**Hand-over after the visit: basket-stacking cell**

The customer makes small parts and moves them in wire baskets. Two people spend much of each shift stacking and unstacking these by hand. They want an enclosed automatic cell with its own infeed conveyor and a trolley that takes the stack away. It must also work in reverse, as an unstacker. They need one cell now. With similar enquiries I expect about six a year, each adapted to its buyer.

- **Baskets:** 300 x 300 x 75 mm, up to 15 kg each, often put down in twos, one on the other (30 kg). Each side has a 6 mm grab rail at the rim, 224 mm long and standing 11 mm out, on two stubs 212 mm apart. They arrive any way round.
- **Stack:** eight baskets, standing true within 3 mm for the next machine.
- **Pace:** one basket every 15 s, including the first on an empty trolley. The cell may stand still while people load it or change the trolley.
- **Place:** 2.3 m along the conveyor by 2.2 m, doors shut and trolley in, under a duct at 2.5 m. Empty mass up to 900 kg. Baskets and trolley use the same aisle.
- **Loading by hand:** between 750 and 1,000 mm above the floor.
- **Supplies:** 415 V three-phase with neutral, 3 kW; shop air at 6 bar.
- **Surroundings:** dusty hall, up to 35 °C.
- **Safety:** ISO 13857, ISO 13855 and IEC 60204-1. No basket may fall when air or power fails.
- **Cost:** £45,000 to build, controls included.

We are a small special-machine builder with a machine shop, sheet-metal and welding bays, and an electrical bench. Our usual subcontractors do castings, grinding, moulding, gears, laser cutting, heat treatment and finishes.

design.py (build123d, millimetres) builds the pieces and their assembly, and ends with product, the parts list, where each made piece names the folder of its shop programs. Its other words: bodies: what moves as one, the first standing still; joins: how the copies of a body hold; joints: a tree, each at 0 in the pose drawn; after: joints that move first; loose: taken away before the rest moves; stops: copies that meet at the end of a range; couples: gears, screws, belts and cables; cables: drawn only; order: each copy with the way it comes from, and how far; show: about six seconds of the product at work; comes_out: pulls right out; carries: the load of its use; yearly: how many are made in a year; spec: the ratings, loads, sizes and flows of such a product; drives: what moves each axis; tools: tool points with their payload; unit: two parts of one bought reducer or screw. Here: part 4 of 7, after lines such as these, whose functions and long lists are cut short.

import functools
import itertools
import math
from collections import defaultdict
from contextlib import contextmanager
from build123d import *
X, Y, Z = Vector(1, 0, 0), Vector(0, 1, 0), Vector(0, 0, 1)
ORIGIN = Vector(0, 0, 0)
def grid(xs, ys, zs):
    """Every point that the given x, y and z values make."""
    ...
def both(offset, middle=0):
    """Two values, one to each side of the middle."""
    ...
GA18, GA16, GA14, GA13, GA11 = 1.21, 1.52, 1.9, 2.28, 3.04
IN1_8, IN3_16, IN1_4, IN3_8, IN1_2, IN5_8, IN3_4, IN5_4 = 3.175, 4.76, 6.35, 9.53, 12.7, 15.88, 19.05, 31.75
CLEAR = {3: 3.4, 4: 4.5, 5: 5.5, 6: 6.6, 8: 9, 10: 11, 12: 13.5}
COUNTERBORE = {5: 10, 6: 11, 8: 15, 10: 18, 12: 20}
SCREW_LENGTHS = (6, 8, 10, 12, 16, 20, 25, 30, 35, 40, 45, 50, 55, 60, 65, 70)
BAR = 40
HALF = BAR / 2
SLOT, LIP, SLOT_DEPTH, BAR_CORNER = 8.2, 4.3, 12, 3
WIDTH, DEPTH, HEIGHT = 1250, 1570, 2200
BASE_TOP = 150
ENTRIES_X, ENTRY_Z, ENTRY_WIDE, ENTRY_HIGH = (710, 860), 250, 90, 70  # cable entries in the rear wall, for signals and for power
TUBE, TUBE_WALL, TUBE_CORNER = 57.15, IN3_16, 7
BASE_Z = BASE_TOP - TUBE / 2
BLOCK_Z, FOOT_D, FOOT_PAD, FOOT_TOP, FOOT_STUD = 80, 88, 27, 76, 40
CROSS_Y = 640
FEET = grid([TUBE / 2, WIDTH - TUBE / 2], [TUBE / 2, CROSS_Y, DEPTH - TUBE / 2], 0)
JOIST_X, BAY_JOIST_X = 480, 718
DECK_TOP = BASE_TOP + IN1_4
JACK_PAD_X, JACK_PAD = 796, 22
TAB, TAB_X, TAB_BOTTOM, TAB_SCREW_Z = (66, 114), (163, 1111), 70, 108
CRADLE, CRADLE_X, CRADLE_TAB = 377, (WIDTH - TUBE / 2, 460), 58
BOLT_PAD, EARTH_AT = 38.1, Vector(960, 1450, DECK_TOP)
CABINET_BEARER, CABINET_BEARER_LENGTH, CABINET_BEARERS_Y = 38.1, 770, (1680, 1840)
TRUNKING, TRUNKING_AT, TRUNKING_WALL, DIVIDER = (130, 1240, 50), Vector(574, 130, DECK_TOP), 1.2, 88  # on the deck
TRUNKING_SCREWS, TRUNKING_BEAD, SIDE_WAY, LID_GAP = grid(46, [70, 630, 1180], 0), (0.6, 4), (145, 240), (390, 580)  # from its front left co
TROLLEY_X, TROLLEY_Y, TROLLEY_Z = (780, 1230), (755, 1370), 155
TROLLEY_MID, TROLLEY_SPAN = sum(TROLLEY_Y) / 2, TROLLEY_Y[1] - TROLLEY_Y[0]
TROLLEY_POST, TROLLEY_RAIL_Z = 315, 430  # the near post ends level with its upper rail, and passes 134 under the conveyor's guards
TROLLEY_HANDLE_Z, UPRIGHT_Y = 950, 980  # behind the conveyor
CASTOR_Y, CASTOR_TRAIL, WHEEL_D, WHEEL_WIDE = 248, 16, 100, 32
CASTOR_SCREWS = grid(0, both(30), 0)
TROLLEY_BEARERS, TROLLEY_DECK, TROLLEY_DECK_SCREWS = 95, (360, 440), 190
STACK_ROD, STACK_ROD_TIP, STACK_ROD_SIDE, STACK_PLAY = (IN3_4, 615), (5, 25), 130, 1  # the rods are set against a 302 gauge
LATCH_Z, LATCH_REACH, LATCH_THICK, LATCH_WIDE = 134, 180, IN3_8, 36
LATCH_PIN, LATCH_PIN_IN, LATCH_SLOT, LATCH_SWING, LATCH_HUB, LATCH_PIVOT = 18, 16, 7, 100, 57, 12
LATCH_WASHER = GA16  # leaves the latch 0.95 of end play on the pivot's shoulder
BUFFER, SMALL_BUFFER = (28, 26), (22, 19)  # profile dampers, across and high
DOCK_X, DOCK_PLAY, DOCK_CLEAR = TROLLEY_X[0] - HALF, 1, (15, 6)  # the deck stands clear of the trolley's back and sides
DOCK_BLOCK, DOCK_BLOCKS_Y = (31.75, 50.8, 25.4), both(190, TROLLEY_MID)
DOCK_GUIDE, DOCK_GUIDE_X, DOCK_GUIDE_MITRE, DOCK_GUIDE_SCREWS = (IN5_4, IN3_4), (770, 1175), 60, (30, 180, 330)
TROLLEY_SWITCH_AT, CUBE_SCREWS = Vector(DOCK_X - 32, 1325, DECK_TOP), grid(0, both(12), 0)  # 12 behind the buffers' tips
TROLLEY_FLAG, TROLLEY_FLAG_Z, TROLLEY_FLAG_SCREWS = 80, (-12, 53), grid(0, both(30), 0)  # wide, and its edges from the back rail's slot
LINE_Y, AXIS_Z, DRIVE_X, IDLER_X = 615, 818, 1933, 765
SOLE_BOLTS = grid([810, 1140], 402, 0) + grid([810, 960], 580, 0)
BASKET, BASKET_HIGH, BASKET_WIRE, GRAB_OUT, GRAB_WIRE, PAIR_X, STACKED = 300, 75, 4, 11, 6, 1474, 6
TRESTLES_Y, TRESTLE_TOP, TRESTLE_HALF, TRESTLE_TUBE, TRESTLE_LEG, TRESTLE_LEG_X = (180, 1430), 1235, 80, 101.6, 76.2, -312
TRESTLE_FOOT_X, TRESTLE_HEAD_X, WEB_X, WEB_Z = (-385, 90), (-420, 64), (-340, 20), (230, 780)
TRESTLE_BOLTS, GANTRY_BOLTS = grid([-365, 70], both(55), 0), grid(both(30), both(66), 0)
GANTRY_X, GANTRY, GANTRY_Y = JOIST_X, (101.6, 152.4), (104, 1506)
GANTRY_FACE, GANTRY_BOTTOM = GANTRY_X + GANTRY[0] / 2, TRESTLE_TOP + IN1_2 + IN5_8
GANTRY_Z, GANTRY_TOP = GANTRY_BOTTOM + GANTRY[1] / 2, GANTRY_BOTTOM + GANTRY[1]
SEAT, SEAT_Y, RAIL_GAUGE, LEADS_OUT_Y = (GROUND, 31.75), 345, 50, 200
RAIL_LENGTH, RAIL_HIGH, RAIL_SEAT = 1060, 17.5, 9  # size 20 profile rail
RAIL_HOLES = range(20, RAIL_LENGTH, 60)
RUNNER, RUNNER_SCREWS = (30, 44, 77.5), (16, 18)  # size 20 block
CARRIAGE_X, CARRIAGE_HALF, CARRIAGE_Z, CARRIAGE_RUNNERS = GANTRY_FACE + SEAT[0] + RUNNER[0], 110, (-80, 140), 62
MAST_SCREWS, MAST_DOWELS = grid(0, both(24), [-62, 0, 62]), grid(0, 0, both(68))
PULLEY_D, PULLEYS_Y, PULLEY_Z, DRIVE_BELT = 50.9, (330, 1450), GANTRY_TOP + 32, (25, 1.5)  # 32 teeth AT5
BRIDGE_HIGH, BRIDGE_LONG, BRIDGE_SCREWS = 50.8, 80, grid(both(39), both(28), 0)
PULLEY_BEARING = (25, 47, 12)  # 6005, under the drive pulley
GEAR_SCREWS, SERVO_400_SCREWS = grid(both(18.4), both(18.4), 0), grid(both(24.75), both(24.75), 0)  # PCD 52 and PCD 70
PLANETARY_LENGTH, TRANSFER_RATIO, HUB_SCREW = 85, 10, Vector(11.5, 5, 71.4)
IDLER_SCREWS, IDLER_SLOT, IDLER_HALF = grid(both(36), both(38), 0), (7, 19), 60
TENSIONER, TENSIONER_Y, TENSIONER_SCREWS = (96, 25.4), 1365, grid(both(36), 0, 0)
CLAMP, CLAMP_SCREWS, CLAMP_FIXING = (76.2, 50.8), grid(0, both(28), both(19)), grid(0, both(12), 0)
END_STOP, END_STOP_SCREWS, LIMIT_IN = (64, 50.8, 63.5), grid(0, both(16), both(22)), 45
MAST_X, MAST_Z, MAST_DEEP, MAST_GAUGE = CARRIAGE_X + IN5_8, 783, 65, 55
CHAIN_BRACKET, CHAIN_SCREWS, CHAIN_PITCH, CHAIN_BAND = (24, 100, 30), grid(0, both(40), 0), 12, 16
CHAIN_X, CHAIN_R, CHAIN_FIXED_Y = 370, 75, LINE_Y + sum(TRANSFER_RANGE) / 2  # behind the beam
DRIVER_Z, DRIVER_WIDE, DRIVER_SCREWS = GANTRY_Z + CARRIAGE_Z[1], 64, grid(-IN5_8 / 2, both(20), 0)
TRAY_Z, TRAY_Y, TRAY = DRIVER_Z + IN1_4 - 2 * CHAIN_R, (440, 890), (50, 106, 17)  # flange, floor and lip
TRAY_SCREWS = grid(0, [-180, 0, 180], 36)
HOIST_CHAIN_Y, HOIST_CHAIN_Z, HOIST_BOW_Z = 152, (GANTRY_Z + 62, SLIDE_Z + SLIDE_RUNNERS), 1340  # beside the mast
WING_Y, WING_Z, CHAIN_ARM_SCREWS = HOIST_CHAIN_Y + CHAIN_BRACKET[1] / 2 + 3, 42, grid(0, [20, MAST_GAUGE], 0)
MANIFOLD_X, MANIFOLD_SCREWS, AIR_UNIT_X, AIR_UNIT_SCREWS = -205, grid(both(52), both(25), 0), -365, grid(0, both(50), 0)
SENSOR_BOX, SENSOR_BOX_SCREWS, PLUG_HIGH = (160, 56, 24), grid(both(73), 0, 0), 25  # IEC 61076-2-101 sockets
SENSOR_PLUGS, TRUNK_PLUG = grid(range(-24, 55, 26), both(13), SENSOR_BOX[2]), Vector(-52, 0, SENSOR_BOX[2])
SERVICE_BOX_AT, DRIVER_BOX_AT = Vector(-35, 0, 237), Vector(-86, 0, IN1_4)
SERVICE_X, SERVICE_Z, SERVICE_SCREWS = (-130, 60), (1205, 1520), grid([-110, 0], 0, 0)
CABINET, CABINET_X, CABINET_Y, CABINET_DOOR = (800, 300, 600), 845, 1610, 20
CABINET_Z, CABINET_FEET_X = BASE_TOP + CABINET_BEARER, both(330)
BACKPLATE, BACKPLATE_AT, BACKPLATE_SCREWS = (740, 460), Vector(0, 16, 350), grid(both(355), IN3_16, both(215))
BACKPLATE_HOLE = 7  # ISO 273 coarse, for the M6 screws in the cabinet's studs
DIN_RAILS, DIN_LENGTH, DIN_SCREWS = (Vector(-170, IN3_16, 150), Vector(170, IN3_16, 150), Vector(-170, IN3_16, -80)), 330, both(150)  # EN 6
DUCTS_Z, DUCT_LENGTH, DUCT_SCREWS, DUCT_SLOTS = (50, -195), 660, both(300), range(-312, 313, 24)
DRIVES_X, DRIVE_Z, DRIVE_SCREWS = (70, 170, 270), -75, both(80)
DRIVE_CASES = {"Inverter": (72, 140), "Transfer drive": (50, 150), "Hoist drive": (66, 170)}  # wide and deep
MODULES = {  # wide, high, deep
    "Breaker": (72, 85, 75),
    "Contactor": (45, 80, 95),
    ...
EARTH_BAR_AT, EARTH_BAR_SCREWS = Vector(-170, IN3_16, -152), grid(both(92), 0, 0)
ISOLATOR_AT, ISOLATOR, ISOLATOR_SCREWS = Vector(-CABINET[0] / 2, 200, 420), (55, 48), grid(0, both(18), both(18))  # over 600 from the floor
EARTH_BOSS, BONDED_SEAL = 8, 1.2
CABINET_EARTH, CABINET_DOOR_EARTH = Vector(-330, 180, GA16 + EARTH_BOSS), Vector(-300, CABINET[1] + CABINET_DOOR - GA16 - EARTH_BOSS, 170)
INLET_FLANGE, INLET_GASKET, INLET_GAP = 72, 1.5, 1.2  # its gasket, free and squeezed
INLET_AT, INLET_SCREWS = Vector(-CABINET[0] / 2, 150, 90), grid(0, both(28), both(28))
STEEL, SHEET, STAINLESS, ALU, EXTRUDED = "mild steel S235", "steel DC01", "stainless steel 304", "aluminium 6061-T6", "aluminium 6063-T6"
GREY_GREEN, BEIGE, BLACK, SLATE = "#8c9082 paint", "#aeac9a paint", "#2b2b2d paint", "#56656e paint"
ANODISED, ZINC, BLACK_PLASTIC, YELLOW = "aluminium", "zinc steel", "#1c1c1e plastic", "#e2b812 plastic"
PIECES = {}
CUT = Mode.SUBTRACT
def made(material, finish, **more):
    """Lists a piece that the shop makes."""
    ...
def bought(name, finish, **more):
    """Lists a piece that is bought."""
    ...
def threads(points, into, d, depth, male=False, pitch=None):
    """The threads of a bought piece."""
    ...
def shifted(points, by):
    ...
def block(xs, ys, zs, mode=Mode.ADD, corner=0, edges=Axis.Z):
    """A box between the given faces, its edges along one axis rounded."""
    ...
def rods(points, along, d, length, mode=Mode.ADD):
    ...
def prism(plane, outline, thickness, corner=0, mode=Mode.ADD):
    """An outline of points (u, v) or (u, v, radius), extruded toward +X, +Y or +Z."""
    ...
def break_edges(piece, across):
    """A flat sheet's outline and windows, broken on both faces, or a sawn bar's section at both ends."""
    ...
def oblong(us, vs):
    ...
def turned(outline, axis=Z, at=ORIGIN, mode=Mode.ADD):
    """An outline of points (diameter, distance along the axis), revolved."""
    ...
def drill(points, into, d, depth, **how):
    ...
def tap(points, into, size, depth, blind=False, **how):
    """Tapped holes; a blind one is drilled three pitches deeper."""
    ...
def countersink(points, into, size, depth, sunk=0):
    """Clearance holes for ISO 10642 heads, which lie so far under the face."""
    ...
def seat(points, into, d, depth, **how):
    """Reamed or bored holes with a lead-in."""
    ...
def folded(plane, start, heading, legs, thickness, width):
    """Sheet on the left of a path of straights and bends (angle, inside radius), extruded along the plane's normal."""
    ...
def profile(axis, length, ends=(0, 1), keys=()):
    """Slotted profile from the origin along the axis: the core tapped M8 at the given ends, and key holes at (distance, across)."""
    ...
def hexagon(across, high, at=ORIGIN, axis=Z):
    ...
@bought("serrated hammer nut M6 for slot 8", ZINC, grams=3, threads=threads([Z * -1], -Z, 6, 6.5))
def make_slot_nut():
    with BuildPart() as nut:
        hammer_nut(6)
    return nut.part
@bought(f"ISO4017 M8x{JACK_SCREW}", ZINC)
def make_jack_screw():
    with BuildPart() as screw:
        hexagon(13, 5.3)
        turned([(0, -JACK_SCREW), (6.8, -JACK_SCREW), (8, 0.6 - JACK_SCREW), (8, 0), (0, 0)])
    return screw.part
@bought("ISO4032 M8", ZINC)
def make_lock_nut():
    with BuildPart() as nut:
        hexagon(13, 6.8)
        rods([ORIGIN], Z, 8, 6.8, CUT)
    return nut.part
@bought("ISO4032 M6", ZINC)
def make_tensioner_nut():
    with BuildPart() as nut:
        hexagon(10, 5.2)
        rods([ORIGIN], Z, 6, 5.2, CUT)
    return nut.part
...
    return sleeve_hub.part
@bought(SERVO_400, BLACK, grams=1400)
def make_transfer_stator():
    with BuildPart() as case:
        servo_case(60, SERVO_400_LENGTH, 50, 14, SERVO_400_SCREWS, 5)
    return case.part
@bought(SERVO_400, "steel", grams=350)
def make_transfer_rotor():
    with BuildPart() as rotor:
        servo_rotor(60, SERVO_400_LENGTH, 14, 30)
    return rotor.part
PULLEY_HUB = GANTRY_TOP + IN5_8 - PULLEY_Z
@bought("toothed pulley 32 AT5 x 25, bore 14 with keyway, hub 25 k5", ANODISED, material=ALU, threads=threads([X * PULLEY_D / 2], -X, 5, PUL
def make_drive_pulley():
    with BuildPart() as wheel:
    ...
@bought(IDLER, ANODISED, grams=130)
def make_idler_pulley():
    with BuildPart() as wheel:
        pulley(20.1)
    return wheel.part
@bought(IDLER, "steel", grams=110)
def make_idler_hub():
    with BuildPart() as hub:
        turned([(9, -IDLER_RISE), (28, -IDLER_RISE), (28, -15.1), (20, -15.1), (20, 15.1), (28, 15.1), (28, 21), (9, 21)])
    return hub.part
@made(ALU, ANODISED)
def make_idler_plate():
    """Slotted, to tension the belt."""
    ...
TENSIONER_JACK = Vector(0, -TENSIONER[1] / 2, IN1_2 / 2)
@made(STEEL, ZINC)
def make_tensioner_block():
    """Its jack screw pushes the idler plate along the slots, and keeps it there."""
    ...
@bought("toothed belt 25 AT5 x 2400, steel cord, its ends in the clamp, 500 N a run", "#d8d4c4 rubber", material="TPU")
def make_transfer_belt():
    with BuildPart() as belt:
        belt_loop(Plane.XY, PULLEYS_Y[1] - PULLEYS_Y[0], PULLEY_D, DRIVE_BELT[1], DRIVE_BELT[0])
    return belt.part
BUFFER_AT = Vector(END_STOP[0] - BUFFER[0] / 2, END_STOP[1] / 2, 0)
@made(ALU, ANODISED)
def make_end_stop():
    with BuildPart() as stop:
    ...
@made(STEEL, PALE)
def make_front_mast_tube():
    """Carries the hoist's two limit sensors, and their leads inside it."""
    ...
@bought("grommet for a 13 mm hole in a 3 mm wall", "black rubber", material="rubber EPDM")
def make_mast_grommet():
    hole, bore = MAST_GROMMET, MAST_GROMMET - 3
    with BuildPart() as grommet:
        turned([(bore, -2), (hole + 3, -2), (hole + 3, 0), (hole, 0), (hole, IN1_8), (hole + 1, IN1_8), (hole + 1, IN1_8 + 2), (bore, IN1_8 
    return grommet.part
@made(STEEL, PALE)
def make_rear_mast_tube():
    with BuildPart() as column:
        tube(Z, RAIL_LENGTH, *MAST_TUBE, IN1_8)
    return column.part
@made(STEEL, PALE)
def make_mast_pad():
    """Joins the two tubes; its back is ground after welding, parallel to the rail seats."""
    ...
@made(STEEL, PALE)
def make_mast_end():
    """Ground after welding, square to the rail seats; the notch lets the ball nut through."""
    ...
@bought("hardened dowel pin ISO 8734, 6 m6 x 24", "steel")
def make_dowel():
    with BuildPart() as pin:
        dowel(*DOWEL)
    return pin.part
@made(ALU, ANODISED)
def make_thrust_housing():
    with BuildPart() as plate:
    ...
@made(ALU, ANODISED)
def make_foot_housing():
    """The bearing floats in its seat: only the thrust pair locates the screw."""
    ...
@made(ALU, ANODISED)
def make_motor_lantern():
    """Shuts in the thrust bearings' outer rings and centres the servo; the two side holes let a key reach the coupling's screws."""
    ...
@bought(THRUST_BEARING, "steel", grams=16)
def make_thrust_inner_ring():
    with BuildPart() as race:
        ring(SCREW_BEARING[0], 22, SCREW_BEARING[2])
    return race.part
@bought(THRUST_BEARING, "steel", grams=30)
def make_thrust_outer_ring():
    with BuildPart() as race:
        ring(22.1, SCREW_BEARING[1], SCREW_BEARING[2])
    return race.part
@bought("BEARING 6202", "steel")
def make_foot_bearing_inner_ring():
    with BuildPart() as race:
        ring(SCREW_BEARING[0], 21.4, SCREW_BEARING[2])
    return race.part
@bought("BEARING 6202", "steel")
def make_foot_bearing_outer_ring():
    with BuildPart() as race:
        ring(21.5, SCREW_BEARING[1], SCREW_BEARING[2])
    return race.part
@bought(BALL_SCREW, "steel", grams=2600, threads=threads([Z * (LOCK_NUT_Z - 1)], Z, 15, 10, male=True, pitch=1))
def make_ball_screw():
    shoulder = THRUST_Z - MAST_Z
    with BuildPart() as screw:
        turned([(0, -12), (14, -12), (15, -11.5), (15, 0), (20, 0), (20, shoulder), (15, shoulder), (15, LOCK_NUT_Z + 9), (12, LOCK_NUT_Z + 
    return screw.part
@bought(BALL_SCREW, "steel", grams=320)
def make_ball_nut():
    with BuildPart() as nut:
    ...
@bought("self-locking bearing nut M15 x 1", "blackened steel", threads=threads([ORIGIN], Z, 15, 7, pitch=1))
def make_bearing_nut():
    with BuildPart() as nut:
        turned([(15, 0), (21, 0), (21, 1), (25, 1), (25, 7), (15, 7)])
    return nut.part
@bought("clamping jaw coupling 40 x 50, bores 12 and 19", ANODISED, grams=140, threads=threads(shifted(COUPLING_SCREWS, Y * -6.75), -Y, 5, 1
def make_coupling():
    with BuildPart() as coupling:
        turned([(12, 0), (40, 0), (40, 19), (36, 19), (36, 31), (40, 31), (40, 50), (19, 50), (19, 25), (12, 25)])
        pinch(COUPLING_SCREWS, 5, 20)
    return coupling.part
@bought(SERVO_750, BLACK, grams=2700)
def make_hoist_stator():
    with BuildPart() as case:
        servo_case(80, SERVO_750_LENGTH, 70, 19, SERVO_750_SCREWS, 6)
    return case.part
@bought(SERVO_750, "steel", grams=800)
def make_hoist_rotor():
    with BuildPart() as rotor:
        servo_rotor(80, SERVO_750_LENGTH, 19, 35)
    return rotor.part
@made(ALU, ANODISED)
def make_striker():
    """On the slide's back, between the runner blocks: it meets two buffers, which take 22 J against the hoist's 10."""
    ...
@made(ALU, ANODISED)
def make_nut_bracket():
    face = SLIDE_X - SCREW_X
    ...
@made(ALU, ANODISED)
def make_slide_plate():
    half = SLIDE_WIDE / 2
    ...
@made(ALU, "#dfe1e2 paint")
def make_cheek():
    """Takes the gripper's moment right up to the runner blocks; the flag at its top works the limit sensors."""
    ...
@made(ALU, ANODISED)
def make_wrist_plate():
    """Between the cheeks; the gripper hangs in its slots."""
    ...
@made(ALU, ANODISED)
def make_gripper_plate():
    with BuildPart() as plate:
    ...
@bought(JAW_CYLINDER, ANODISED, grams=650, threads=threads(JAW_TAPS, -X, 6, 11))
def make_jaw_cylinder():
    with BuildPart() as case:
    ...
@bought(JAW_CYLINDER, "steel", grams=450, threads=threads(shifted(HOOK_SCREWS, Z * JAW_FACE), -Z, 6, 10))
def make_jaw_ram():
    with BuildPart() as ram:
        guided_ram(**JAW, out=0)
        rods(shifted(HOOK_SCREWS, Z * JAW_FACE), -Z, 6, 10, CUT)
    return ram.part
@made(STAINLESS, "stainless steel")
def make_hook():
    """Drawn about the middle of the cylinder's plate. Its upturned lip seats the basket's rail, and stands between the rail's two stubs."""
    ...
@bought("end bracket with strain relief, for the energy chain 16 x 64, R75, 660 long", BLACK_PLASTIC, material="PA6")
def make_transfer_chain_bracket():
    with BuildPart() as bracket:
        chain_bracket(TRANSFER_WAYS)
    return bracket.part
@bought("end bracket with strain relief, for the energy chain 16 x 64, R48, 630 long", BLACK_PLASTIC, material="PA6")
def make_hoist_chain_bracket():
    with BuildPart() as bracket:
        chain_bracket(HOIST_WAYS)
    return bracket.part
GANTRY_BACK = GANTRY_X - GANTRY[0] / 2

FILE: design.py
@made(STEEL, PALE)
def make_chain_tray():
    """On the beam's back; the lower run of the transfer's chain lies in it."""
    (flange, floor, lip), length, turn = TRAY, TRAY_Y[1] - TRAY_Y[0], (-90, GA11)
    with BuildPart() as tray:
        folded(Plane.XZ.offset(-length / 2), (-GA11, flange), -90, [flange - GA11, turn, floor, turn, lip], GA11, length)
        drill(TRAY_SCREWS, -X, CLEAR[6], GA11)
        tap([Vector(CHAIN_X - GANTRY_BACK + p.Y, CHAIN_FIXED_Y - sum(TRAY_Y) / 2, 0) for p in CHAIN_SCREWS], -Z, 5, GA11)
    return tray.part


@made(ALU, ANODISED)
def make_chain_driver():
    """Reaches from the carriage's top over the belt; it draws the transfer's chain and carries the carriage's sensor box."""
    reach = CHAIN_X - MAST_X
    with BuildPart() as plate:
        prism(Plane.XY, oblong((reach - CHAIN_BRACKET[1] / 2 - 3, 0), both(DRIVER_WIDE / 2)), IN1_4, 5)
        countersink(shifted(DRIVER_SCREWS, Z * IN1_4), -Z, 6, IN1_4)
        tap([Vector(reach + p.Y, 0, IN1_4) for p in CHAIN_SCREWS], -Z, 5, IN1_4)
        tap(shifted(SENSOR_BOX_SCREWS, DRIVER_BOX_AT), -Z, 4, IN1_4)
    return plate.part


@made(ALU, ANODISED)
def make_chain_spacer():
    """Stands the hoist's chain off the carriage, clear of the rear end stop."""
    with BuildPart() as bar:
        block((0, IN3_4), both(CHAIN_BRACKET[1] / 2), both(IN5_4 / 2))
        drill(CHAIN_SCREWS, X, CLEAR[5], IN3_4)
    return bar.part


@made(ALU, ANODISED)
def make_chain_arm():
    """Holds the moving end of the hoist's chain, beside the slide."""
    with BuildPart() as plate:
        prism(Plane.YZ.offset(-IN1_4), oblong((8, WING_Y), both(CHAIN_BRACKET[2] / 2)), IN1_4, 5)
        drill(CHAIN_ARM_SCREWS, -X, CLEAR[5], IN1_4)
        tap(shifted(CHAIN_SCREWS, Y * HOIST_CHAIN_Y), -X, 5, IN1_4)
    return plate.part


@bought("distribution box, eight keyed M12 sockets of two channels with lamps, M23 trunk, 24 V, IP67", "#3c3e42 plastic", grams=260)
def make_sensor_box():
    long, wide, high = SENSOR_BOX
    with BuildPart() as box:  # with its plugs and caps on
        block(both(long / 2), both(wide / 2), (0, high), corner=8)
        rods(SENSOR_PLUGS, Z, 15, PLUG_HIGH)
        rods([TRUNK_PLUG], Z, 26, PLUG_HIGH)
        rods(SENSOR_BOX_SCREWS, Z, CLEAR[4], high, CUT)
    return box.part


# ---------------------------------------------------------------- trolley

TROLLEY_BEARER_HOLES = grid(HALF, 0, [HALF, HALF + TROLLEY_SPAN])
TROLLEY_DECK_HOLES = grid(both(TROLLEY_BEARERS), both(TROLLEY_DECK_SCREWS), 0)
STACK_ROD_OUT = BASKET / 2 + STACK_PLAY + STACK_ROD[0] / 2
STACK_RODS = grid(both(STACK_ROD_SIDE), both(STACK_ROD_OUT), 0) + grid(both(STACK_ROD_OUT), both(STACK_ROD_SIDE), 0)
POST_KEYS = [(HALF, X), (HALF, Y), (TROLLEY_RAIL_Z - TROLLEY_Z + HALF, Y)]
HANDLE_POST, UPRIGHT, HANDLE_RAIL = TROLLEY_HANDLE_Z - TROLLEY_Z + BAR, TROLLEY_HANDLE_Z - TROLLEY_RAIL_Z, TROLLEY_Y[1] - UPRIGHT_Y - BAR


@made(EXTRUDED, ANODISED)
def make_trolley_post():
    with BuildPart() as bar:
        profile(Z, TROLLEY_POST, (), POST_KEYS)
        break_edges(bar, Axis.Z)
    return bar.part


@made(EXTRUDED, ANODISED)
def make_trolley_handle_post():
    with BuildPart() as bar:
        profile(Z, HANDLE_POST, (), POST_KEYS + [(HANDLE_POST - HALF, Y)])
        break_edges(bar, Axis.Z)
    return bar.part


@made(EXTRUDED, ANODISED)
def make_trolley_upright():
    with BuildPart() as bar:
        profile(Z, UPRIGHT, [0], [(UPRIGHT - HALF, X)])
        break_edges(bar, Axis.Z)
    return bar.part


@made(EXTRUDED, ANODISED)
def make_trolley_handle():
    with BuildPart() as bar:
        profile(Z, HANDLE_RAIL)
    return bar.part


@made(EXTRUDED, ANODISED)
def make_trolley_end_rail():
    with BuildPart() as bar:
        profile(Z, TROLLEY_SPAN - BAR, keys=[(UPRIGHT_Y - TROLLEY_Y[0] - HALF, X)])
    return bar.part


@made(EXTRUDED, ANODISED)
def make_trolley_side_rail():
    with BuildPart() as bar:
        profile(Z, TROLLEY_X[1] - TROLLEY_X[0] - BAR)
    return bar.part


@made(EXTRUDED, ANODISED)
def make_trolley_back_rail():
    with BuildPart() as bar:
        profile(Z, TROLLEY_SPAN + BAR, (), [(HALF, X), (HALF + TROLLEY_SPAN, X)])
    return bar.part


@made(EXTRUDED, ANODISED)
def make_trolley_bearer():
    with BuildPart() as bar:
        profile(Z, TROLLEY_SPAN + BAR, ())
        drill(TROLLEY_BEARER_HOLES, -X, CLEAR[6], BAR)
        drill(TROLLEY_BEARER_HOLES, -X, COUNTERBORE[6], LIP + 1)
    return bar.part


@made(ALU, ANODISED)
def make_trolley_deck():
    with BuildPart() as plate:
        prism(Plane.XY, oblong(both(TROLLEY_DECK[0] / 2), both(TROLLEY_DECK[1] / 2)), IN3_8, 15)
        drill(TROLLEY_DECK_HOLES, Z, CLEAR[6], IN3_8)
        drill(STACK_RODS, Z, CLEAR[10], IN3_8)
        break_edges(plate, Axis.Z)
    return plate.part


@made(ALU, ANODISED)
def make_stack_rod():
    """Two at each corner locate the whole stack."""
    d, long = STACK_ROD
    with BuildPart() as rod:
        rods([ORIGIN], Z, d, long)
        tap([ORIGIN], Z, 10, 24, blind=True)
        tap([Z * long], -Z, 8, 16, blind=True)
    return rod.part


@bought("conical locating pin 19 x 25 with M8 stud", "steel", material=STAINLESS, threads=threads([ORIGIN], -Z, 8, 12, male=True))
def make_locating_pin():
    """On each stack rod; it leads a basket in from 8 mm aside."""
    tip, high = STACK_ROD_TIP
    with BuildPart() as pin:
        turned([(0, -12), (7, -12), (8, -11.5), (8, 0), (STACK_ROD[0], 0), (STACK_ROD[0], 2), (tip, high), (0, high)])
    return pin.part


CASTOR = "swivel castor 100 mm with a polyurethane tread, 150 kg"  # the fork is drawn fast to its plate
BRAKED_CASTOR = "swivel castor 100 mm with a polyurethane tread and a total-lock pedal, 150 kg"
AXLE_AT = Vector(CASTOR_TRAIL, 0, WHEEL_D / 2 - TROLLEY_Z + HALF)


def castor_fork():
    inside = WHEEL_WIDE / 2 + 1
    block(both(HALF), both(40), (-4, 0), corner=5)
    block(both(HALF), both(inside + 3), (-24, -4), corner=4)
    for y in (inside + 3, -inside):
        prism(Plane.XZ.offset(3 - y), [(-HALF + 4, -20), (HALF - 4, -20), (AXLE_AT.X + 14, AXLE_AT.Z - 12, 8), (AXLE_AT.X - 16, AXLE_AT.Z - 12, 8)], 3)
    rods([AXLE_AT - Y * (inside + 7)], Y, 12, 2 * inside + 14)
    rods(CASTOR_SCREWS, -Z, CLEAR[6], 4, CUT)


def castor_wheel():
    half = WHEEL_WIDE / 2
    turned([(12.1, -half - 0.9), (24, -half - 0.9), (30, 4 - half), (68, 4 - half), (74, -half), (78, -half), (78, half), (74, half), (68, half - 4), (30, half - 4), (24, half + 0.9), (12.1, half + 0.9)], Y)


def castor_tyre(tyre):
    half = WHEEL_WIDE / 2
    turned([(78, -half), (WHEEL_D, -half), (WHEEL_D, half), (78, half)], Y)
    fillet([e for e in tyre.edges().filter_by(GeomType.CIRCLE) if e.radius > 45], 6)


@bought(CASTOR, "#3a3a3c paint", grams=380)
def make_castor_fork():
    with BuildPart() as fork:
        castor_fork()
    return fork.part


@bought(CASTOR, BLACK_PLASTIC, grams=200)
def make_castor_wheel():
    with BuildPart() as wheel:
        castor_wheel()
    return wheel.part


@bought(CASTOR, "#d46a2c plastic", material="TPU", grams=120)
def make_castor_tyre():
    with BuildPart() as tyre:
        castor_tyre(tyre)
    return tyre.part


@bought(BRAKED_CASTOR, "#3a3a3c paint", grams=480)
def make_braked_castor_fork():
    with BuildPart() as fork:  # the pedal is drawn released, as one with the fork
        castor_fork()
        prism(Plane.XZ.offset(14), [(HALF - 2, -22), (52, -28), (72, -24), (72, -21), (52, -25), (HALF - 2, -19)], 28)
    return fork.part


@bought(BRAKED_CASTOR, BLACK_PLASTIC, grams=200)
def make_braked_castor_wheel():
    with BuildPart() as wheel:
        castor_wheel()
    return wheel.part


@bought(BRAKED_CASTOR, "#d46a2c plastic", material="TPU", grams=120)
def make_braked_castor_tyre():
    with BuildPart() as tyre:
        castor_tyre(tyre)
    return tyre.part


@made(STEEL, GREY_GREEN)
def make_trolley_latch():
    """Drops in front of the trolley's post; a pin in its curved slot stops it both ways."""
    with BuildPart() as latch:
        prism(Plane.YZ, oblong((-LATCH_REACH, 0), both(LATCH_WIDE / 2)), LATCH_THICK, 8)
        rods([ORIGIN], X, LATCH_HUB, LATCH_THICK)
        with BuildSketch(Plane.YZ):
            with BuildLine():
                play = math.degrees((LATCH_SLOT - 6) / 2 / LATCH_PIN)
                start, sweep = 180 + play, LATCH_SWING - 2 * play
                outer, inner = (CenterArc((0, 0), radius, start, sweep) for radius in both(LATCH_SLOT / 2, LATCH_PIN))
                for end in (0, 1):
                    TangentArc(outer @ end, inner @ end, tangent=(outer % end) * (2 * end - 1))
            make_face()
        extrude(amount=LATCH_THICK, mode=CUT)
        seat([X * LATCH_THICK], -X, LATCH_PIVOT, LATCH_THICK)
    return latch.part


@made(STAINLESS, "stainless steel")
def make_latch_washer():
    """The latch's hub bears on its rim when the trolley is pulled, and spares the pivot the moment."""
    with BuildPart() as washer:
        rods([ORIGIN], Z, LATCH_HUB - 1, LATCH_WASHER)
        drill([ORIGIN], Z, LATCH_PIVOT + 0.5, LATCH_WASHER)
        drill([X * -LATCH_PIN], Z, CLEAR[6], LATCH_WASHER)
    return washer.part


@bought("shoulder screw ISO 7379, 12 x 12, M10", "blackened steel", threads=threads([ORIGIN], -Z, 10, 16, male=True))
def make_latch_pivot():
    shoulder = LATCH_PIVOT - 0.05
    with BuildPart() as screw:
        turned([(0, -16), (10, -16), (10, 0), (shoulder, 0), (shoulder, 12), (18, 12), (18, 21), (0, 21)])
        with BuildSketch(Plane.XY.offset(21)):
            RegularPolygon(3, 6, major_radius=False)
        extrude(amount=-5, mode=CUT)
    return screw.part


@bought("hardened dowel pin ISO 8734, 6 m6 x 28", "steel")
def make_latch_pin():
    with BuildPart() as pin:
        dowel(6, 28)
    return pin.part


@made(SHEET, ZINC)
def make_trolley_flag():
    """Stands up from the back rail and covers the whole face of the trolley's switch."""
    with BuildPart() as flag:
        prism(Plane.YZ, oblong(both(TROLLEY_FLAG / 2), TROLLEY_FLAG_Z), GA14, 5)
        drill(TROLLEY_FLAG_SCREWS, X, CLEAR[6], GA14)
    return flag.part


# ---------------------------------------------------------------- air equipment and cabinet

VALVE_PORTS = grid([-26, 0, 26], 32, [12, 30])


@bought("valve manifold, three 5/3 solenoid valves 24 V 1 W, with throttles", "#8fb4cc paint", grams=900)
def make_valve_manifold():
    with BuildPart() as manifold:
        block(both(60), both(32), (0, 8), corner=4)
        block(both(44), both(32), (0, 38))
        for x in (-26, 0, 26):
            block(both(11, x), (-52, 40), (38, 68), corner=3)
        rods(VALVE_PORTS, Y, 12, 10)
        rods(grid(-44, 0, 20), -X, 14, 10)
        rods(MANIFOLD_SCREWS, Z, CLEAR[6], 8, CUT)
    return manifold.part


@bought("air service unit on a foot: lockable valve, filter-regulator, 24 V dump valve and pressure switch", "#2c3c60 paint", grams=1400)
def make_air_unit():
    with BuildPart() as unit:
        block(both(30), both(60), (0, 8), corner=5)
        block((-30, -24), both(38), (0, 150))
        block((-30, 30), both(38), (140, 195), corner=5)
        turned([(0, 40), (20, 42), (42, 56), (44, 140), (0, 140)], at=X * 4)
        turned([(0, 195), (40, 195), (40, 225), (34, 245), (0, 245)], at=X * 4)
        rods(grid(4, -38, 168), -Y, 42, 16)
        rods(grid(4, 38, 168), Y, 14, 12)
        rods(grid(30, 0, 168), X, 14, 12)
        rods(AIR_UNIT_SCREWS, Z, CLEAR[6], 8, CUT)
    return unit.part


@made(STEEL, "#f0f1f1 paint")
def make_service_plate():
    """Covers the beam's end and carries the frame's sensor box."""
    level = TRESTLE_TOP + IN1_2 / 2
    with BuildPart() as plate:
        prism(Plane.XZ.offset(GA11), oblong(SERVICE_X, [z - level for z in SERVICE_Z]), GA11, 6)
        drill(SERVICE_SCREWS, -Y, CLEAR[6], GA11)
        tap(shifted(SENSOR_BOX_SCREWS, SERVICE_BOX_AT), -Y, 4, GA11)
        break_edges(plate, Axis.Y)
    return plate.part


@bought("bulkhead air coupler M12 x 1 for 8 mm tube", "nickel", grams=35, threads=threads([ORIGIN], -Z, 12, 14, male=True, pitch=1))
def make_air_coupler():
    with BuildPart() as coupler:
        hexagon(17, 6)
        turned([(0, -20), (10.5, -20), (10.5, -14), (12, -14), (12, 12), (8, 14), (8, 18), (10, 19), (10, 22), (7, 26), (0, 26)])
        rods([Z * -20], Z, 5, 46, CUT)
    return coupler.part


CABINET_FEET = grid(CABINET_FEET_X, [y - CABINET_Y for y in CABINET_BEARERS_Y], GA16)
CABINET_STUDS = shifted(BACKPLATE_SCREWS, BACKPLATE_AT - Y * IN3_16)
CABINET_PINS = grid(-CABINET[0] / 2 - 9, CABINET[1] + CABINET_DOOR / 2, both(220, CABINET[2] / 2))
CABINET_ENTRIES = grid([x - CABINET_X for x in ENTRIES_X], 0, ENTRY_Z - CABINET_Z)


@bought("steel enclosure 800 x 600 x 300, IP54", "#9c9fa2 paint", material=SHEET,
        threads=threads(CABINET_STUDS, -Y, 6, 12) + threads(shifted(INLET_SCREWS, INLET_AT), X, 4, 6) + threads([CABINET_EARTH], -Z, 6, EARTH_BOSS))
def make_cabinet():
    """Ordered with its cut-outs. Its 1.6 m2 of wall shed the 120 W that its devices lose at a rise of 14 K."""
    wide, deep, high = CABINET
    with BuildPart() as shell:
        block(both(wide / 2), (0, deep), (0, high), corner=3, edges=Axis.Y)
        block(both(wide / 2 - GA16), (GA16, deep - GA16), (GA16, high - GA16), CUT)
        block(both(wide / 2 - 16), (GA16, deep), (16, high - 16), CUT)
        for at in CABINET_ENTRIES:
            block(both(ENTRY_WIDE / 2, at.X), (0, GA16), both(ENTRY_HIGH / 2, at.Z), CUT, 15, Axis.Y)
        rods(CABINET_STUDS, -Y, 14, BACKPLATE_AT.Y)
        rods(CABINET_STUDS, -Y, 6, 12, CUT)
        rods(shifted(INLET_SCREWS, INLET_AT), X, 9, 6)
        rods(shifted(INLET_SCREWS, INLET_AT), X, 4, 6, CUT)
        rods([INLET_AT], X, 50, GA16, CUT)
        rods([ISOLATOR_AT], X, 12, GA16, CUT)
        rods(shifted(ISOLATOR_SCREWS, ISOLATOR_AT), X, CLEAR[4], GA16, CUT)
        rods([CABINET_EARTH], -Z, 14, EARTH_BOSS)
        rods([CABINET_EARTH], -Z, 6, EARTH_BOSS, CUT)
        rods(CABINET_FEET, -Z, CLEAR[6], GA16, CUT)
        for pin in CABINET_PINS:
            block((pin.X - 7, -wide / 2), (deep - 25, deep - 1), (pin.Z - 20, pin.Z))
            rods([pin - Z * 20], Z, 14, 20)
            block((pin.X - 6, pin.X + 6), (deep - 5, pin.Y), (pin.Z - 20, pin.Z))
            rods([pin], Z, 6, 20)
    return shell.part


@bought("enclosure door 800 x 600 with a gasket and a quarter-turn lock", "#9c9fa2 paint", material=SHEET, threads=threads([CABINET_DOOR_EARTH], Y, 6, EARTH_BOSS))
def make_cabinet_door():
    wide, deep, high = CABINET
    with BuildPart() as door:  # without its foamed gasket and the lock's cam
        block(both(wide / 2), (deep, deep + CABINET_DOOR), (0, high), corner=3, edges=Axis.Y)
        block(both(wide / 2 - GA16), (deep, deep + CABINET_DOOR - GA16), (GA16, high - GA16), CUT)
        rods([Vector(wide / 2 - 45, deep + CABINET_DOOR, high / 2)], Y, 28, 5)
        for pin in CABINET_PINS:
            rods([pin], Z, 14, 22)
            block((pin.X, -wide / 2), both(4, pin.Y), (pin.Z, pin.Z + 22))
        rods(CABINET_PINS, Z, 6.1, 22, CUT)
        rods([CABINET_DOOR_EARTH], Y, 14, EARTH_BOSS)
        rods([CABINET_DOOR_EARTH], Y, 6, EARTH_BOSS, CUT)
    return door.part


def membrane(leads):
    block(both(ENTRY_WIDE / 2), (0, GA16), both(ENTRY_HIGH / 2), corner=15, edges=Axis.Y)
    for ys in ((-5, 0), (GA16, GA16 + 2)):
        block(both(ENTRY_WIDE / 2 + 1), ys, both(ENTRY_HIGH / 2 + 1), corner=16, edges=Axis.Y)
    for name in leads:
        rods([ENTRY_WAYS[name] - Y * 5], Y, LEADS[name], 10, CUT)


@bought("membrane cable entry for a 90 x 70 opening, twenty ways, IP54, with strain relief", "black rubber", material="rubber EPDM")
def make_cable_entry():
    with BuildPart() as entry_plate:
        membrane(SIGNAL_LEADS)
    return entry_plate.part


@bought("membrane cable entry for a 90 x 70 opening, six ways, IP54, with strain relief", "black rubber", material="rubber EPDM")
def make_power_entry():
    with BuildPart() as entry_plate:
        membrane(POWER_LEADS)
    return entry_plate.part


@bought("appliance inlet 415 V 16 A, five poles, IEC 60309", "#c0281e plastic", grams=180)
def make_mains_inlet():
    with BuildPart() as inlet:
        block((-6, 0), both(INLET_FLANGE / 2), both(INLET_FLANGE / 2), corner=6, edges=Axis.X)
        rods([X * -50], X, 58, 50)
        rods([ORIGIN], X, 48, 25)
        rods([X * -50], X, 52, 38, CUT)
        rods([X * -12 + Y.rotate(Axis.X, turn) * 13 for turn in range(0, 360, 72)], -X, 5, 32)
        rods(INLET_SCREWS, -X, CLEAR[4], 6, CUT)
    return inlet.part


@made("rubber NBR", "black rubber")
def make_inlet_gasket():
    with BuildPart() as seal:
        prism(Plane.YZ.offset(-INLET_GASKET), oblong(both(INLET_FLANGE / 2), both(INLET_FLANGE / 2)), INLET_GASKET, 6)
        drill([ORIGIN], -X, 50, INLET_GASKET)
        drill(INLET_SCREWS, -X, 4, INLET_GASKET)  # they hug the screws
    return seal.part


DIN_HOLES, DUCT_HOLES, DRIVE_HOLES = grid(DIN_SCREWS, 0, 0), grid(DUCT_SCREWS, 0, 0), grid(0, 0, DRIVE_SCREWS)
DUCTS, DRIVES = grid(0, IN3_16, DUCTS_Z), grid(DRIVES_X, IN3_16, DRIVE_Z)


@made(ALU, "aluminium")
def make_backplate():
    """Left bare: it earths the rails and the drives, and spreads their heat."""
    holes = [at + p for places, pattern in ((DIN_RAILS, DIN_HOLES), (DUCTS, DUCT_HOLES), (DRIVES, DRIVE_HOLES)) for at in places for p in pattern]
    with BuildPart() as plate:
        prism(Plane.XZ, oblong(both(BACKPLATE[0] / 2), both(BACKPLATE[1] / 2)), IN3_16, 5)
        drill(BACKPLATE_SCREWS, -Y, BACKPLATE_HOLE, IN3_16)
        tap(holes + shifted(EARTH_BAR_SCREWS, EARTH_BAR_AT), -Y, 4, IN3_16)
    return plate.part


@bought("top-hat rail 35 x 7.5, EN 60715, 330 long", ZINC, material=SHEET)
def make_din_rail():
    flank = [(0, 13.5), (6.5, 13.5), (6.5, 17.5), (7.5, 17.5), (7.5, 12.5), (1, 12.5)]
    with BuildPart() as rail:
        prism(Plane.YZ.offset(-DIN_LENGTH / 2), flank + [(y, -z) for y, z in flank[::-1]], DIN_LENGTH)
        rods(DIN_HOLES, Y, CLEAR[4], 1, CUT)
    return rail.part


@bought("wiring duct 40 x 40, 660 long", "#7e8284 plastic", material="PVC")
def make_wiring_duct():
    with BuildPart() as duct:
        block(both(DUCT_LENGTH / 2), (0, 40), both(20))
        block(both(DUCT_LENGTH / 2), (2, 40), both(18), CUT)
        with Locations(*grid(DUCT_SLOTS, 30, 0)):
            Box(12, 40, 50, mode=CUT)
        rods(DUCT_HOLES, Y, CLEAR[4], 2, CUT)
    return duct.part


def module(wide, high, deep):
    """A device that clips on a top-hat rail, with a terminal step above and below."""
    block(both(wide / 2), (5, 0.65 * deep), both(high / 2))
    block(both(wide / 2), (5, deep), both(0.3 * high))
    block(both(wide / 2), (0, 7.5), both(16.9), CUT)
    block(both(wide / 2), (6.5, 7.5), both(17.5), CUT)


@bought("main switch, three poles and neutral, 415 V 25 A, for wall mounting", "#d8d8d4 plastic", grams=200, threads=threads(shifted(ISOLATOR_SCREWS, X * GA16), X, 4, 10))
def make_isolator():
    deep, square = ISOLATOR
    with BuildPart() as switch:
        block((GA16, GA16 + deep), both(square / 2), both(square / 2), corner=3, edges=Axis.X)
        rods([X * GA16], -X, 8, 15)
        rods(shifted(ISOLATOR_SCREWS, X * GA16), X, 4, 10, CUT)
    return switch.part


@bought("sealed, padlockable handle for the main switch", YELLOW, grams=60)
def make_isolator_handle():
    with BuildPart() as handle:
        block((-6, 0), both(32), both(32), corner=6, edges=Axis.X)
        rods([ORIGIN], -X, 36, 18)
        block((-32, -6), both(6), both(20), corner=4, edges=Axis.X)
        rods([ORIGIN], -X, 8.1, 15, CUT)
        rods(ISOLATOR_SCREWS, -X, CLEAR[4], 6, CUT)
    return handle.part


@bought("circuit breaker, three poles and neutral, 415 V C10", "#e6e6e2 plastic", grams=450)
def make_breaker():
    with BuildPart() as device:
        module(*MODULES["Breaker"])
    return device.part


@bought("safety contactor, four poles, 415 V 12 A, 24 V coil", "#4a4c50 plastic", grams=450)
def make_contactor():
    with BuildPart() as device:
        module(*MODULES["Contactor"])
    return device.part


@bought("power supply 230 V to 24 V 10 A", "#b4b8bc paint", grams=900)
def make_power_supply():
    with BuildPart() as device:
        module(*MODULES["Power supply"])
    return device.part


@bought("configurable safety relay 24 V, eight two-channel inputs, instant and delayed outputs, manual reset", "#e2b812 plastic", grams=300)
def make_safety_relay():
    with BuildPart() as device:
        module(*MODULES["Safety relay"])
    return device.part


@bought("PLC 24 V with Ethernet, 14 inputs, 10 outputs", "#3c4650 plastic", grams=480)
def make_plc():
    with BuildPart() as device:
        module(*MODULES["Plc"])
    return device.part


@bought("PLC module 24 V, 16 inputs, 16 outputs with a supply of their own", "#3c4650 plastic", grams=300)
def make_io_module():
    with BuildPart() as device:
        module(*MODULES["Io module"])
    return device.part


@bought("electronic circuit protector 24 V, eight channels, 0.5 to 4 A", "#8a8e92 plastic", grams=200)
def make_branch_protector():
    with BuildPart() as device:
        module(*MODULES["Branch protector"])
    return device.part


@bought("earth bar, brass, twelve ways of 10 mm2", "brass", grams=300)
def make_earth_bar():
    long, high, deep = MODULES["Earth bar"]
    with BuildPart() as bar:
        block(both(long / 2), (0, 4), both(high / 2))
        block(both(long / 2 - 16), (0, deep), both(high / 2))
        rods(EARTH_BAR_SCREWS, Y, CLEAR[4], 4, CUT)
    return bar.part


@bought("terminal strip, 48 blocks of three levels, 144 ways, 2.5 mm2 20 A, with earth blocks", "#d07a2a plastic", grams=900)
def make_terminal_strip():
    with BuildPart() as device:
        module(*MODULES["Terminal strip"])
    return device.part


def drive_case(wide, deep):
    block(both(wide / 2), (0, 4), both(DRIVE_SCREWS[1] + 8))
    block(both(wide / 2), (0, deep), both(DRIVE_SCREWS[1] - 10), corner=3, edges=Axis.Y)
    with Locations(*grid(range(-18, 19, 9), 22, 0)):
        Box(4, 28, 2 * DRIVE_SCREWS[1], mode=CUT)
    rods(DRIVE_HOLES, Y, CLEAR[4], 4, CUT)


@bought("inverter 415 V 0.37 kW 1.5 A with safe torque off", "#26282c plastic", grams=1100)
def make_inverter():
    with BuildPart() as case:
        drive_case(*DRIVE_CASES["Inverter"])
    return case.part


@bought("servo drive 230 V 400 W, 2.8 A rated, 8.4 A peak, brake output, safe torque off", "#26282c plastic", grams=1000)
def make_transfer_drive():
    with BuildPart() as case:
        drive_case(*DRIVE_CASES["Transfer drive"])
    return case.part


@bought("servo drive 230 V 750 W, 4.8 A rated, 14.4 A peak, brake output, safe torque off", "#26282c plastic", grams=1500)
def make_hoist_drive():
    with BuildPart() as case:
        drive_case(*DRIVE_CASES["Hoist drive"])
    return case.part


# ---------------------------------------------------------------- fitting: where each copy goes, in the order of assembly
# Set screws, and all screws on the gearmotor, the lift, the stopper and the gantry, go in with medium thread locker

PLACES, BODIES, JOINS = defaultdict(list), defaultdict(list), []
STEPS, BODY, LUGS = [[]], ["frame"], {}
SCREW_KINDS = {"Cap": "ISO4762", "Button": "ISO7380", "Countersunk": "ISO10642", "Set": "ISO4026"}
JAWS = ("front jaw", "rear jaw")
FRONT, RIGHT, REAR, LEFT = (Rot(0, 0, turn) for turn in (0, 90, 180, 270))  # turns a piece's -y side to face that way


def spot(point, z=Z, x=None):
    return Plane(Vector(point), x_dir=x, z_dir=z).location


def seen(at, point):
    """A point of a piece, in the cell."""
    return (at * Pos(point)).position


def aimed(at, way):
    return Vector([round(c, 6) for c in seen(at, way) - at.position])


def copy(piece, at, body=None):
    PLACES[piece].append(at)
    name = f"{piece}-{len(PLACES[piece])}"
    BODIES[body or BODY[-1]].append(name)
    return name


def step(names, way=None, travel=60, **how):
    """way: where it comes from, or a list of moves from its place outward."""
    if isinstance(way, list):
        how["path"] = [tuple(move) for move in way]
    elif way:
        how = {"from": tuple(way), "travel": travel, **how}
    STEPS[-1].append({"put": names, **how})


def put(piece, at, way=None, travel=60, body=None, **joined):
    """One copy in one step; weld=[...], press=[...] and the like name what it is joined to."""
    name = copy(piece, at, body)
    step([name], way, travel)
    JOINS.extend([name, other, how] for how, others in joined.items() for other in others)
    return name


def unit(parts, way=None, travel=60):
    """The parts of one bought unit, each (piece, place) or (piece, place, body)."""
    names = [copy(*part) for part in parts]
    step(names, way, travel)
    return names


@contextmanager
def aside(name, way=None, travel=60):
    """What is fitted inside is built on the bench, and goes in as one."""
    STEPS.append([])
    yield
    steps = STEPS.pop()
    STEPS[-1].append({"group": name, "steps": steps})
    step(["@" + name], way, travel)


@contextmanager
def moving(body):
    BODY.append(body)
    yield
    BODY.pop()

def screws(at, points, into, size, length, kind="Cap", sunk=0, travel=0, then=None):
    """Screws at the given points of a piece, their heads so far under its face; in a recess they come in by a second move."""
    piece, out = f"{kind} screw M{size}x{length}", -aimed(at, into)
    PIECES[piece] = dict(bought=f"{SCREW_KINDS[kind]} M{size}x{length}", finish=ZINC)
    names = [copy(piece, spot(seen(at, p + into * sunk), out)) for p in points]
    travel = travel or length + sunk + 2
    step(names, [out * travel, then] if then else out, travel)
    return names


def bolt_sheets(at, points, into, grip):
    """M4 screws with self-locking nuts."""
    screws(at, points, into, 4, 10, "Button")
    for point in points:
        put("Sheet nut", at * spot(point + into * grip, into), aimed(at, into), 10)


def slot_nuts(at, points, out, along):
    out, along = aimed(at, out), aimed(at, along)
    for point in [seen(at, p) for p in points]:
        step([copy("Slot nut", spot(point, out, along))], out, SLOT_DEPTH, turn={"at": tuple(point), "axis": tuple(out), "angle": 90})


def slot_screws(at, points, out, thick, kind="Button", sunk=0, travel=0):
    """M6 screws through a piece of that thickness into slot nuts under the given points."""
    length = max(v for v in SCREW_LENGTHS if v <= thick - sunk + SLOT_DEPTH - 0.4)
    return screws(at, shifted(points, out * thick), -out, 6, length, kind, sunk, travel)


def mount(piece, at, points, thick, along, out=-Y, kind="Button", sunk=0, travel=30, aslant=ORIGIN):
    """A piece on a profile's face: slot nuts, the piece, its screws."""
    slot_nuts(at, points, out, along)
    name = put(piece, at, aimed(at, out) + aslant, travel)
    slot_screws(at, points, out, thick, kind, sunk)
    return name


def fit_lug(name, at, along=None):
    """An earth lug on a tapped face, or on a slot, where the nut's teeth bite through the anodising."""
    LUGS[name] = at
    if along:
        mount("Earth lug", at, [ORIGIN], 1, along, Z)
    else:
        put("Earth lug", at, aimed(at, Z), 20)
        screws(at, [Z], -Z, 6, 8, "Button", travel=30)


def fit_cube(piece, at):
    put(piece, at, aimed(at, Z))
    screws(at, shifted(CUBE_SCREWS, Z * 40), -Z, 5, 16, sunk=30)


def fit_sensor_box(at):
    put("Sensor box", at, aimed(at, Z), 30)
    screws(at, shifted(SENSOR_BOX_SCREWS, Z * SENSOR_BOX[2]), -Z, 4, 30)


def fit_chain_bracket(piece, at, length=30):
    put(piece, at, aimed(at, X), 30)
    screws(at, shifted(CHAIN_SCREWS, X * CHAIN_BRACKET[0]), -X, 5, length)


def bar(piece, start, axis, length, across, way=None, travel=60, ends=(0, 1)):
    """A profile with its core screws, whose heads slide into the slots of the bars that it meets."""
    at = spot(start, axis, across)
    with aside(f"{piece} {len(PLACES[piece]) + 1}".lower(), way, travel):
        name = put(piece, at)
        for end in ends:
            screws(at, [Z * (end * length + (2 * end - 1) * LIP)], Z * (1 - 2 * end), 8, 25, "Button")
    return name


def glazed(piece, seal, at, way, travel):
    """A panel and its gasket; the place is the middle of the opening, on the frame's outer face."""
    at = at * Pos(0, HALF - SLOT / 2, 0)
    with aside(f"{piece} {len(PLACES[piece]) + 1}".lower(), way, travel):
        name = put(piece, at)
        put(seal, at, aimed(at, Y), 20)
    return name


def meshed(piece, at, way, travel):
    return put(piece, at * Pos(0, HALF - SLOT / 2, 0), way, travel)


def fit_base():
    docks = [Pos(DOCK_X - SMALL_BUFFER[1], y, DECK_TOP) for y in DOCK_BLOCKS_Y]
    with aside("base"):
        rows = (TUBE / 2, CROSS_Y, DEPTH - TUBE / 2)
        beams = [Pos(TUBE, rows[0], BASE_Z), Pos(TUBE, rows[1], BASE_Z), Pos(WIDTH - TUBE, rows[2], BASE_Z) * REAR]
        front_y, rear_y = TUBE, CROSS_Y + TUBE / 2
        front = put("End beam", beams[0])
        near = [put("Foot block", Pos(FEET[k] + Z * BLOCK_Z), -Y, 70, weld=[front]) for k in (0, 3)]
        sides = [put(piece, Pos(x, front_y, BASE_Z), Y, 30, weld=[to]) for piece, x, to in (("Left front beam", TUBE / 2, near[0]), ("Right beam", WIDTH - TUBE / 2, near[1]), ("Front joist", JOIST_X, front))]
        middle = [put("Foot block", Pos(FEET[k] + Z * BLOCK_Z), Y, 30, weld=[side]) for k, side in zip((1, 4), sides)]
        cross = put("Cross beam", beams[1], Y, 70, weld=[*middle, sides[2]])
        left = put("Left rear beam", Pos(TUBE / 2, rear_y, BASE_Z), Y, 30, weld=[middle[0]])
        joists = [put("Rear joist", Pos(x, rear_y, BASE_Z), Y, 30, weld=[cross]) for x in (JOIST_X, BAY_JOIST_X)]
        corner = put("Foot block", Pos(FEET[2] + Z * BLOCK_Z), Y, 30, weld=[left])
        rear = put("End beam", beams[2], Y, 70, weld=[corner, *joists])
        latch_block = put("Latch block", Pos(FEET[5] + Z * BLOCK_Z), X, 30, weld=[rear])
        put("Jack pad", Pos(JACK_PAD_X, TUBE / 2, BASE_Z - TUBE / 2), -Z, 20, weld=[front])
        arms = [put("Cradle arm", Pos(x, DEPTH, BASE_Z), Y, 30, weld=[to]) for x, to in zip(CRADLE_X, (latch_block, rear))]
        for y in CABINET_BEARERS_Y:
            put("Cabinet bearer", Pos(CRADLE_X[1] - TUBE / 2, y, BASE_TOP + CABINET_BEARER / 2), Z, 30, weld=arms)
        put("Cabinet fender", Pos(WIDTH, DEPTH + CRADLE, TAB_BOTTOM), X, 30, weld=arms[:1])
        with aside("deck", Z, 30):
            deck = put("Deck", Pos(0, 0, BASE_TOP))
            for point in SOLE_BOLTS + [p + Vector(GANTRY_X, y, 0) for y in TRESTLES_Y for p in TRESTLE_BOLTS]:
                put("Bolt pad", Pos(point + Z * BASE_TOP), -Z, 20, weld=[deck])
            for at in docks:
                put("Dock block", at, Z, 20, weld=[deck])
        JOINS.extend([deck, beam, "weld"] for beam in (front, rear, cross, left, *sides, *joists))
        for foot in FEET:
            unit([("Foot cup", Pos(foot)), ("Foot pad", Pos(foot))], -Z, FOOT_STUD + 5)
    fit_lug("base", Pos(EARTH_AT))
    for at in docks:
        put("Small buffer", at * spot(Z * DOCK_BLOCK[2] / 2, X), X, 20)
    for at, holes in zip(DOCK_GUIDES, DOCK_GUIDE_HOLES):
        put("Dock guide", at, Z, 30)
        screws(Pos(0, 0, DECK_TOP + DOCK_GUIDE[1]), holes, -Z, 6, 25, "Countersunk")
    fit_cube("Trolley switch", Pos(TROLLEY_SWITCH_AT))
    at = Pos(TRUNKING_AT)
    trunking = put("Trunking", at, Z)
    screws(at, shifted(TRUNKING_SCREWS, Z * TRUNKING_WALL), -Z, 6, 8, "Button", travel=60)
    for lid in ("Front trunking lid", "Rear trunking lid"):  # they come off again while the leads are laid
        put(lid, at, Z, 20, snap=[trunking])


def fit_gantry():
    for number, y in enumerate(TRESTLES_Y):
        at = Pos(GANTRY_X, y, DECK_TOP)
        with aside(f"trestle {number + 1}", Z):
            foot = put("Trestle foot", at)
            posts = [put(piece, at * Pos(x, 0, IN1_2), Z, weld=[foot]) for piece, x in (("Trestle column", 0), ("Trestle leg", TRESTLE_LEG_X))]
            put("Trestle head", Pos(GANTRY_X, y, TRESTLE_TOP), Z, weld=posts)
            put("Trestle web", Pos(GANTRY_X, y - TRESTLE_TUBE / 2, WEB_Z[0]), -Y, weld=posts)
        screws(at, shifted(TRESTLE_BOLTS[:2], Z * IN1_2), -Z, 12, 35, then=X * -150)
        screws(at, shifted(TRESTLE_BOLTS[2:], Z * IN1_2), -Z, 12, 35, travel=100)
    with aside("gantry beam", Z):
        beam = put("Gantry beam", Pos(GANTRY_X, GANTRY_Y[0], GANTRY_Z))
        for y in TRESTLES_Y:
            put("Gantry foot", Pos(GANTRY_X, y, TRESTLE_TOP + IN1_2), -Z, weld=[beam])
        for z in both(RAIL_GAUGE, GANTRY_Z):
            put("Rail seat", Pos(GANTRY_FACE, SEAT_Y, z), X, weld=[beam])
    for y in TRESTLES_Y:
        screws(Pos(GANTRY_X, y, TRESTLE_TOP), GANTRY_BOLTS, Z, 12, 25)
    for y in LIMITS_Y:
        fit_cube("Cube sensor", spot((GANTRY_FACE, y, GANTRY_Z), X, Z))
    for z in both(RAIL_GAUGE, GANTRY_Z):
        at = spot((GANTRY_FACE + SEAT[0], SEAT_Y, z), Y, X)
        put("Rail", at, X)
        screws(at, grid(RAIL_HIGH, 0, RAIL_HOLES), -X, 5, 20, sunk=RAIL_HIGH - RAIL_SEAT)
        for y in both(CARRIAGE_RUNNERS, LINE_Y - SEAT_Y)[::-1]:
            put("Runner block", at * Pos(0, 0, y), -Y, y + RUNNER[2], body="carriage")
    for y, turn in zip(END_STOPS_Y, (0, 180)):
        at = Pos(GANTRY_FACE, y, GANTRY_Z) * Rot(turn, 0, 0)
        with aside(f"end stop at {y:.0f}", X):
            put("End stop", at)
            put("Buffer", at * spot(BUFFER_AT, Y), aimed(at, Y), 20)
        screws(at, shifted(END_STOP_SCREWS, X * END_STOP[0]), -X, 6, 70)
    at = Pos(GANTRY_BACK, sum(TRAY_Y) / 2, TRAY_Z)
    put("Chain tray", at, -X, 30)
    screws(at, shifted(TRAY_SCREWS, X * -GA11), X, 6, 10, "Button")
    fit_chain_bracket("Transfer chain bracket", spot((CHAIN_X, CHAIN_FIXED_Y, TRAY_Z), Y, Z))

    bridge = Pos(GANTRY_X, PULLEYS_Y[0], GANTRY_TOP)
    plate = bridge * Pos(0, 0, BRIDGE_HIGH)
    gearbox = plate * Pos(0, 0, IN1_2)
    servo, wheel = gearbox * Pos(0, 0, PLANETARY_LENGTH), Pos(GANTRY_X, PULLEYS_Y[0], PULLEY_Z)
    put("Pulley plate", bridge, Z)
    for point in BRIDGE_SCREWS[::2]:
        put("Bridge pier", bridge * Pos(point.X, 0, IN5_8), Z)
    with aside("transfer drive", Z, 80):
        put("Gearbox plate", plate)
        unit([("Planetary case", gearbox), ("Planetary output", gearbox, "drive pulley"), ("Planetary input", gearbox, "transfer rotor")], Z)
        screws(plate, GEAR_SCREWS, Z, 5, 20, "Button")
        with moving("drive pulley"):
            hub = put("Drive pulley", wheel, -Z, 40)
            screws(wheel, [X * 19], -X, 5, 12, "Set")
        bearing = wheel * Pos(0, 0, PULLEY_HUB - PULLEY_BEARING[2])
        inner, _ = unit([("Pulley bearing inner ring", bearing, "drive pulley"), ("Pulley bearing outer ring", bearing)], -Z, 20)
        JOINS.append([inner, hub, "press"])
        unit([("Transfer stator", servo), ("Transfer rotor", servo, "transfer rotor")], Z, 40)
        JOINS.append(["Transfer rotor-1", "Planetary input-1", "clamp"])
        screws(servo, shifted(SERVO_400_SCREWS, Z * 10), -Z, 5, 20)
        with moving("transfer rotor"):
            screws(gearbox, [HUB_SCREW], -Y, 4, 12, travel=45)
    screws(plate, shifted(BRIDGE_SCREWS, Z * IN1_2), -Z, 6, 70)  # tightened once the bearing has centred its plate
    idler, wheel = Pos(GANTRY_X, PULLEYS_Y[1], GANTRY_TOP), Pos(GANTRY_X, PULLEYS_Y[1], PULLEY_Z)
    put("Idler plate", idler, Z)
    screws(idler, shifted(IDLER_SCREWS, Z * IN1_2), -Z, 6, 20)
    at = Pos(GANTRY_X, TENSIONER_Y, GANTRY_TOP)
    with aside("tensioner", Z):
        put("Tensioner block", at)
        screws(idler, [Vector(0, -IDLER_HALF - 40, TENSIONER_JACK.Z)], Y, 6, 40, "Set")
        put("Tensioner nut", at * spot(TENSIONER_JACK + Y * TENSIONER[1], Y, X), Y, 20)
    screws(at, shifted(TENSIONER_SCREWS, Z * IN1_2), -Z, 6, 20, "Button")
    unit([("Idler hub", wheel), ("Idler pulley", wheel, "idler pulley")], Z)
    screws(wheel, [Z * 21], -Z, 8, 50)
    step([copy("Transfer belt", Pos(GANTRY_X, PULLEYS_Y[0], PULLEY_Z) * RIGHT)], in_place="wound")  # threaded round both pulleys, and drawn closed

    with moving("carriage"):
        at, anchor = Pos(CARRIAGE_X, LINE_Y, GANTRY_Z), Pos(BELT_FACE, LINE_Y, PULLEY_Z)
        with aside("carriage", X, 90):
            carriage = put("Carriage plate", at)
            for point in MAST_DOWELS:
                put("Dowel", at * spot(point + X * 2, X), X, 30, press=[carriage])
            put("Belt anchor", anchor, -X)
            screws(at, CLAMP_HOLES, -X, 6, 20, sunk=6.5)
        screws(at, CARRIAGE_HOLES, -X, 5, 16, sunk=5.5)
        put("Belt clamp", anchor, [X * -10, Z * 70])
        screws(anchor, shifted(CLAMP_SCREWS, X * -8), X, 5, 20)
        at = Pos(MAST_X, LINE_Y, DRIVER_Z)
        put("Chain driver", at, Z, 30)
        screws(at, shifted(DRIVER_SCREWS, Z * IN1_4), -Z, 6, 20, "Countersunk")
        fit_sensor_box(at * Pos(DRIVER_BOX_AT))
        fit_chain_bracket("Transfer chain bracket", spot((CHAIN_X, LINE_Y, DRIVER_Z + IN1_4), Y, Z))
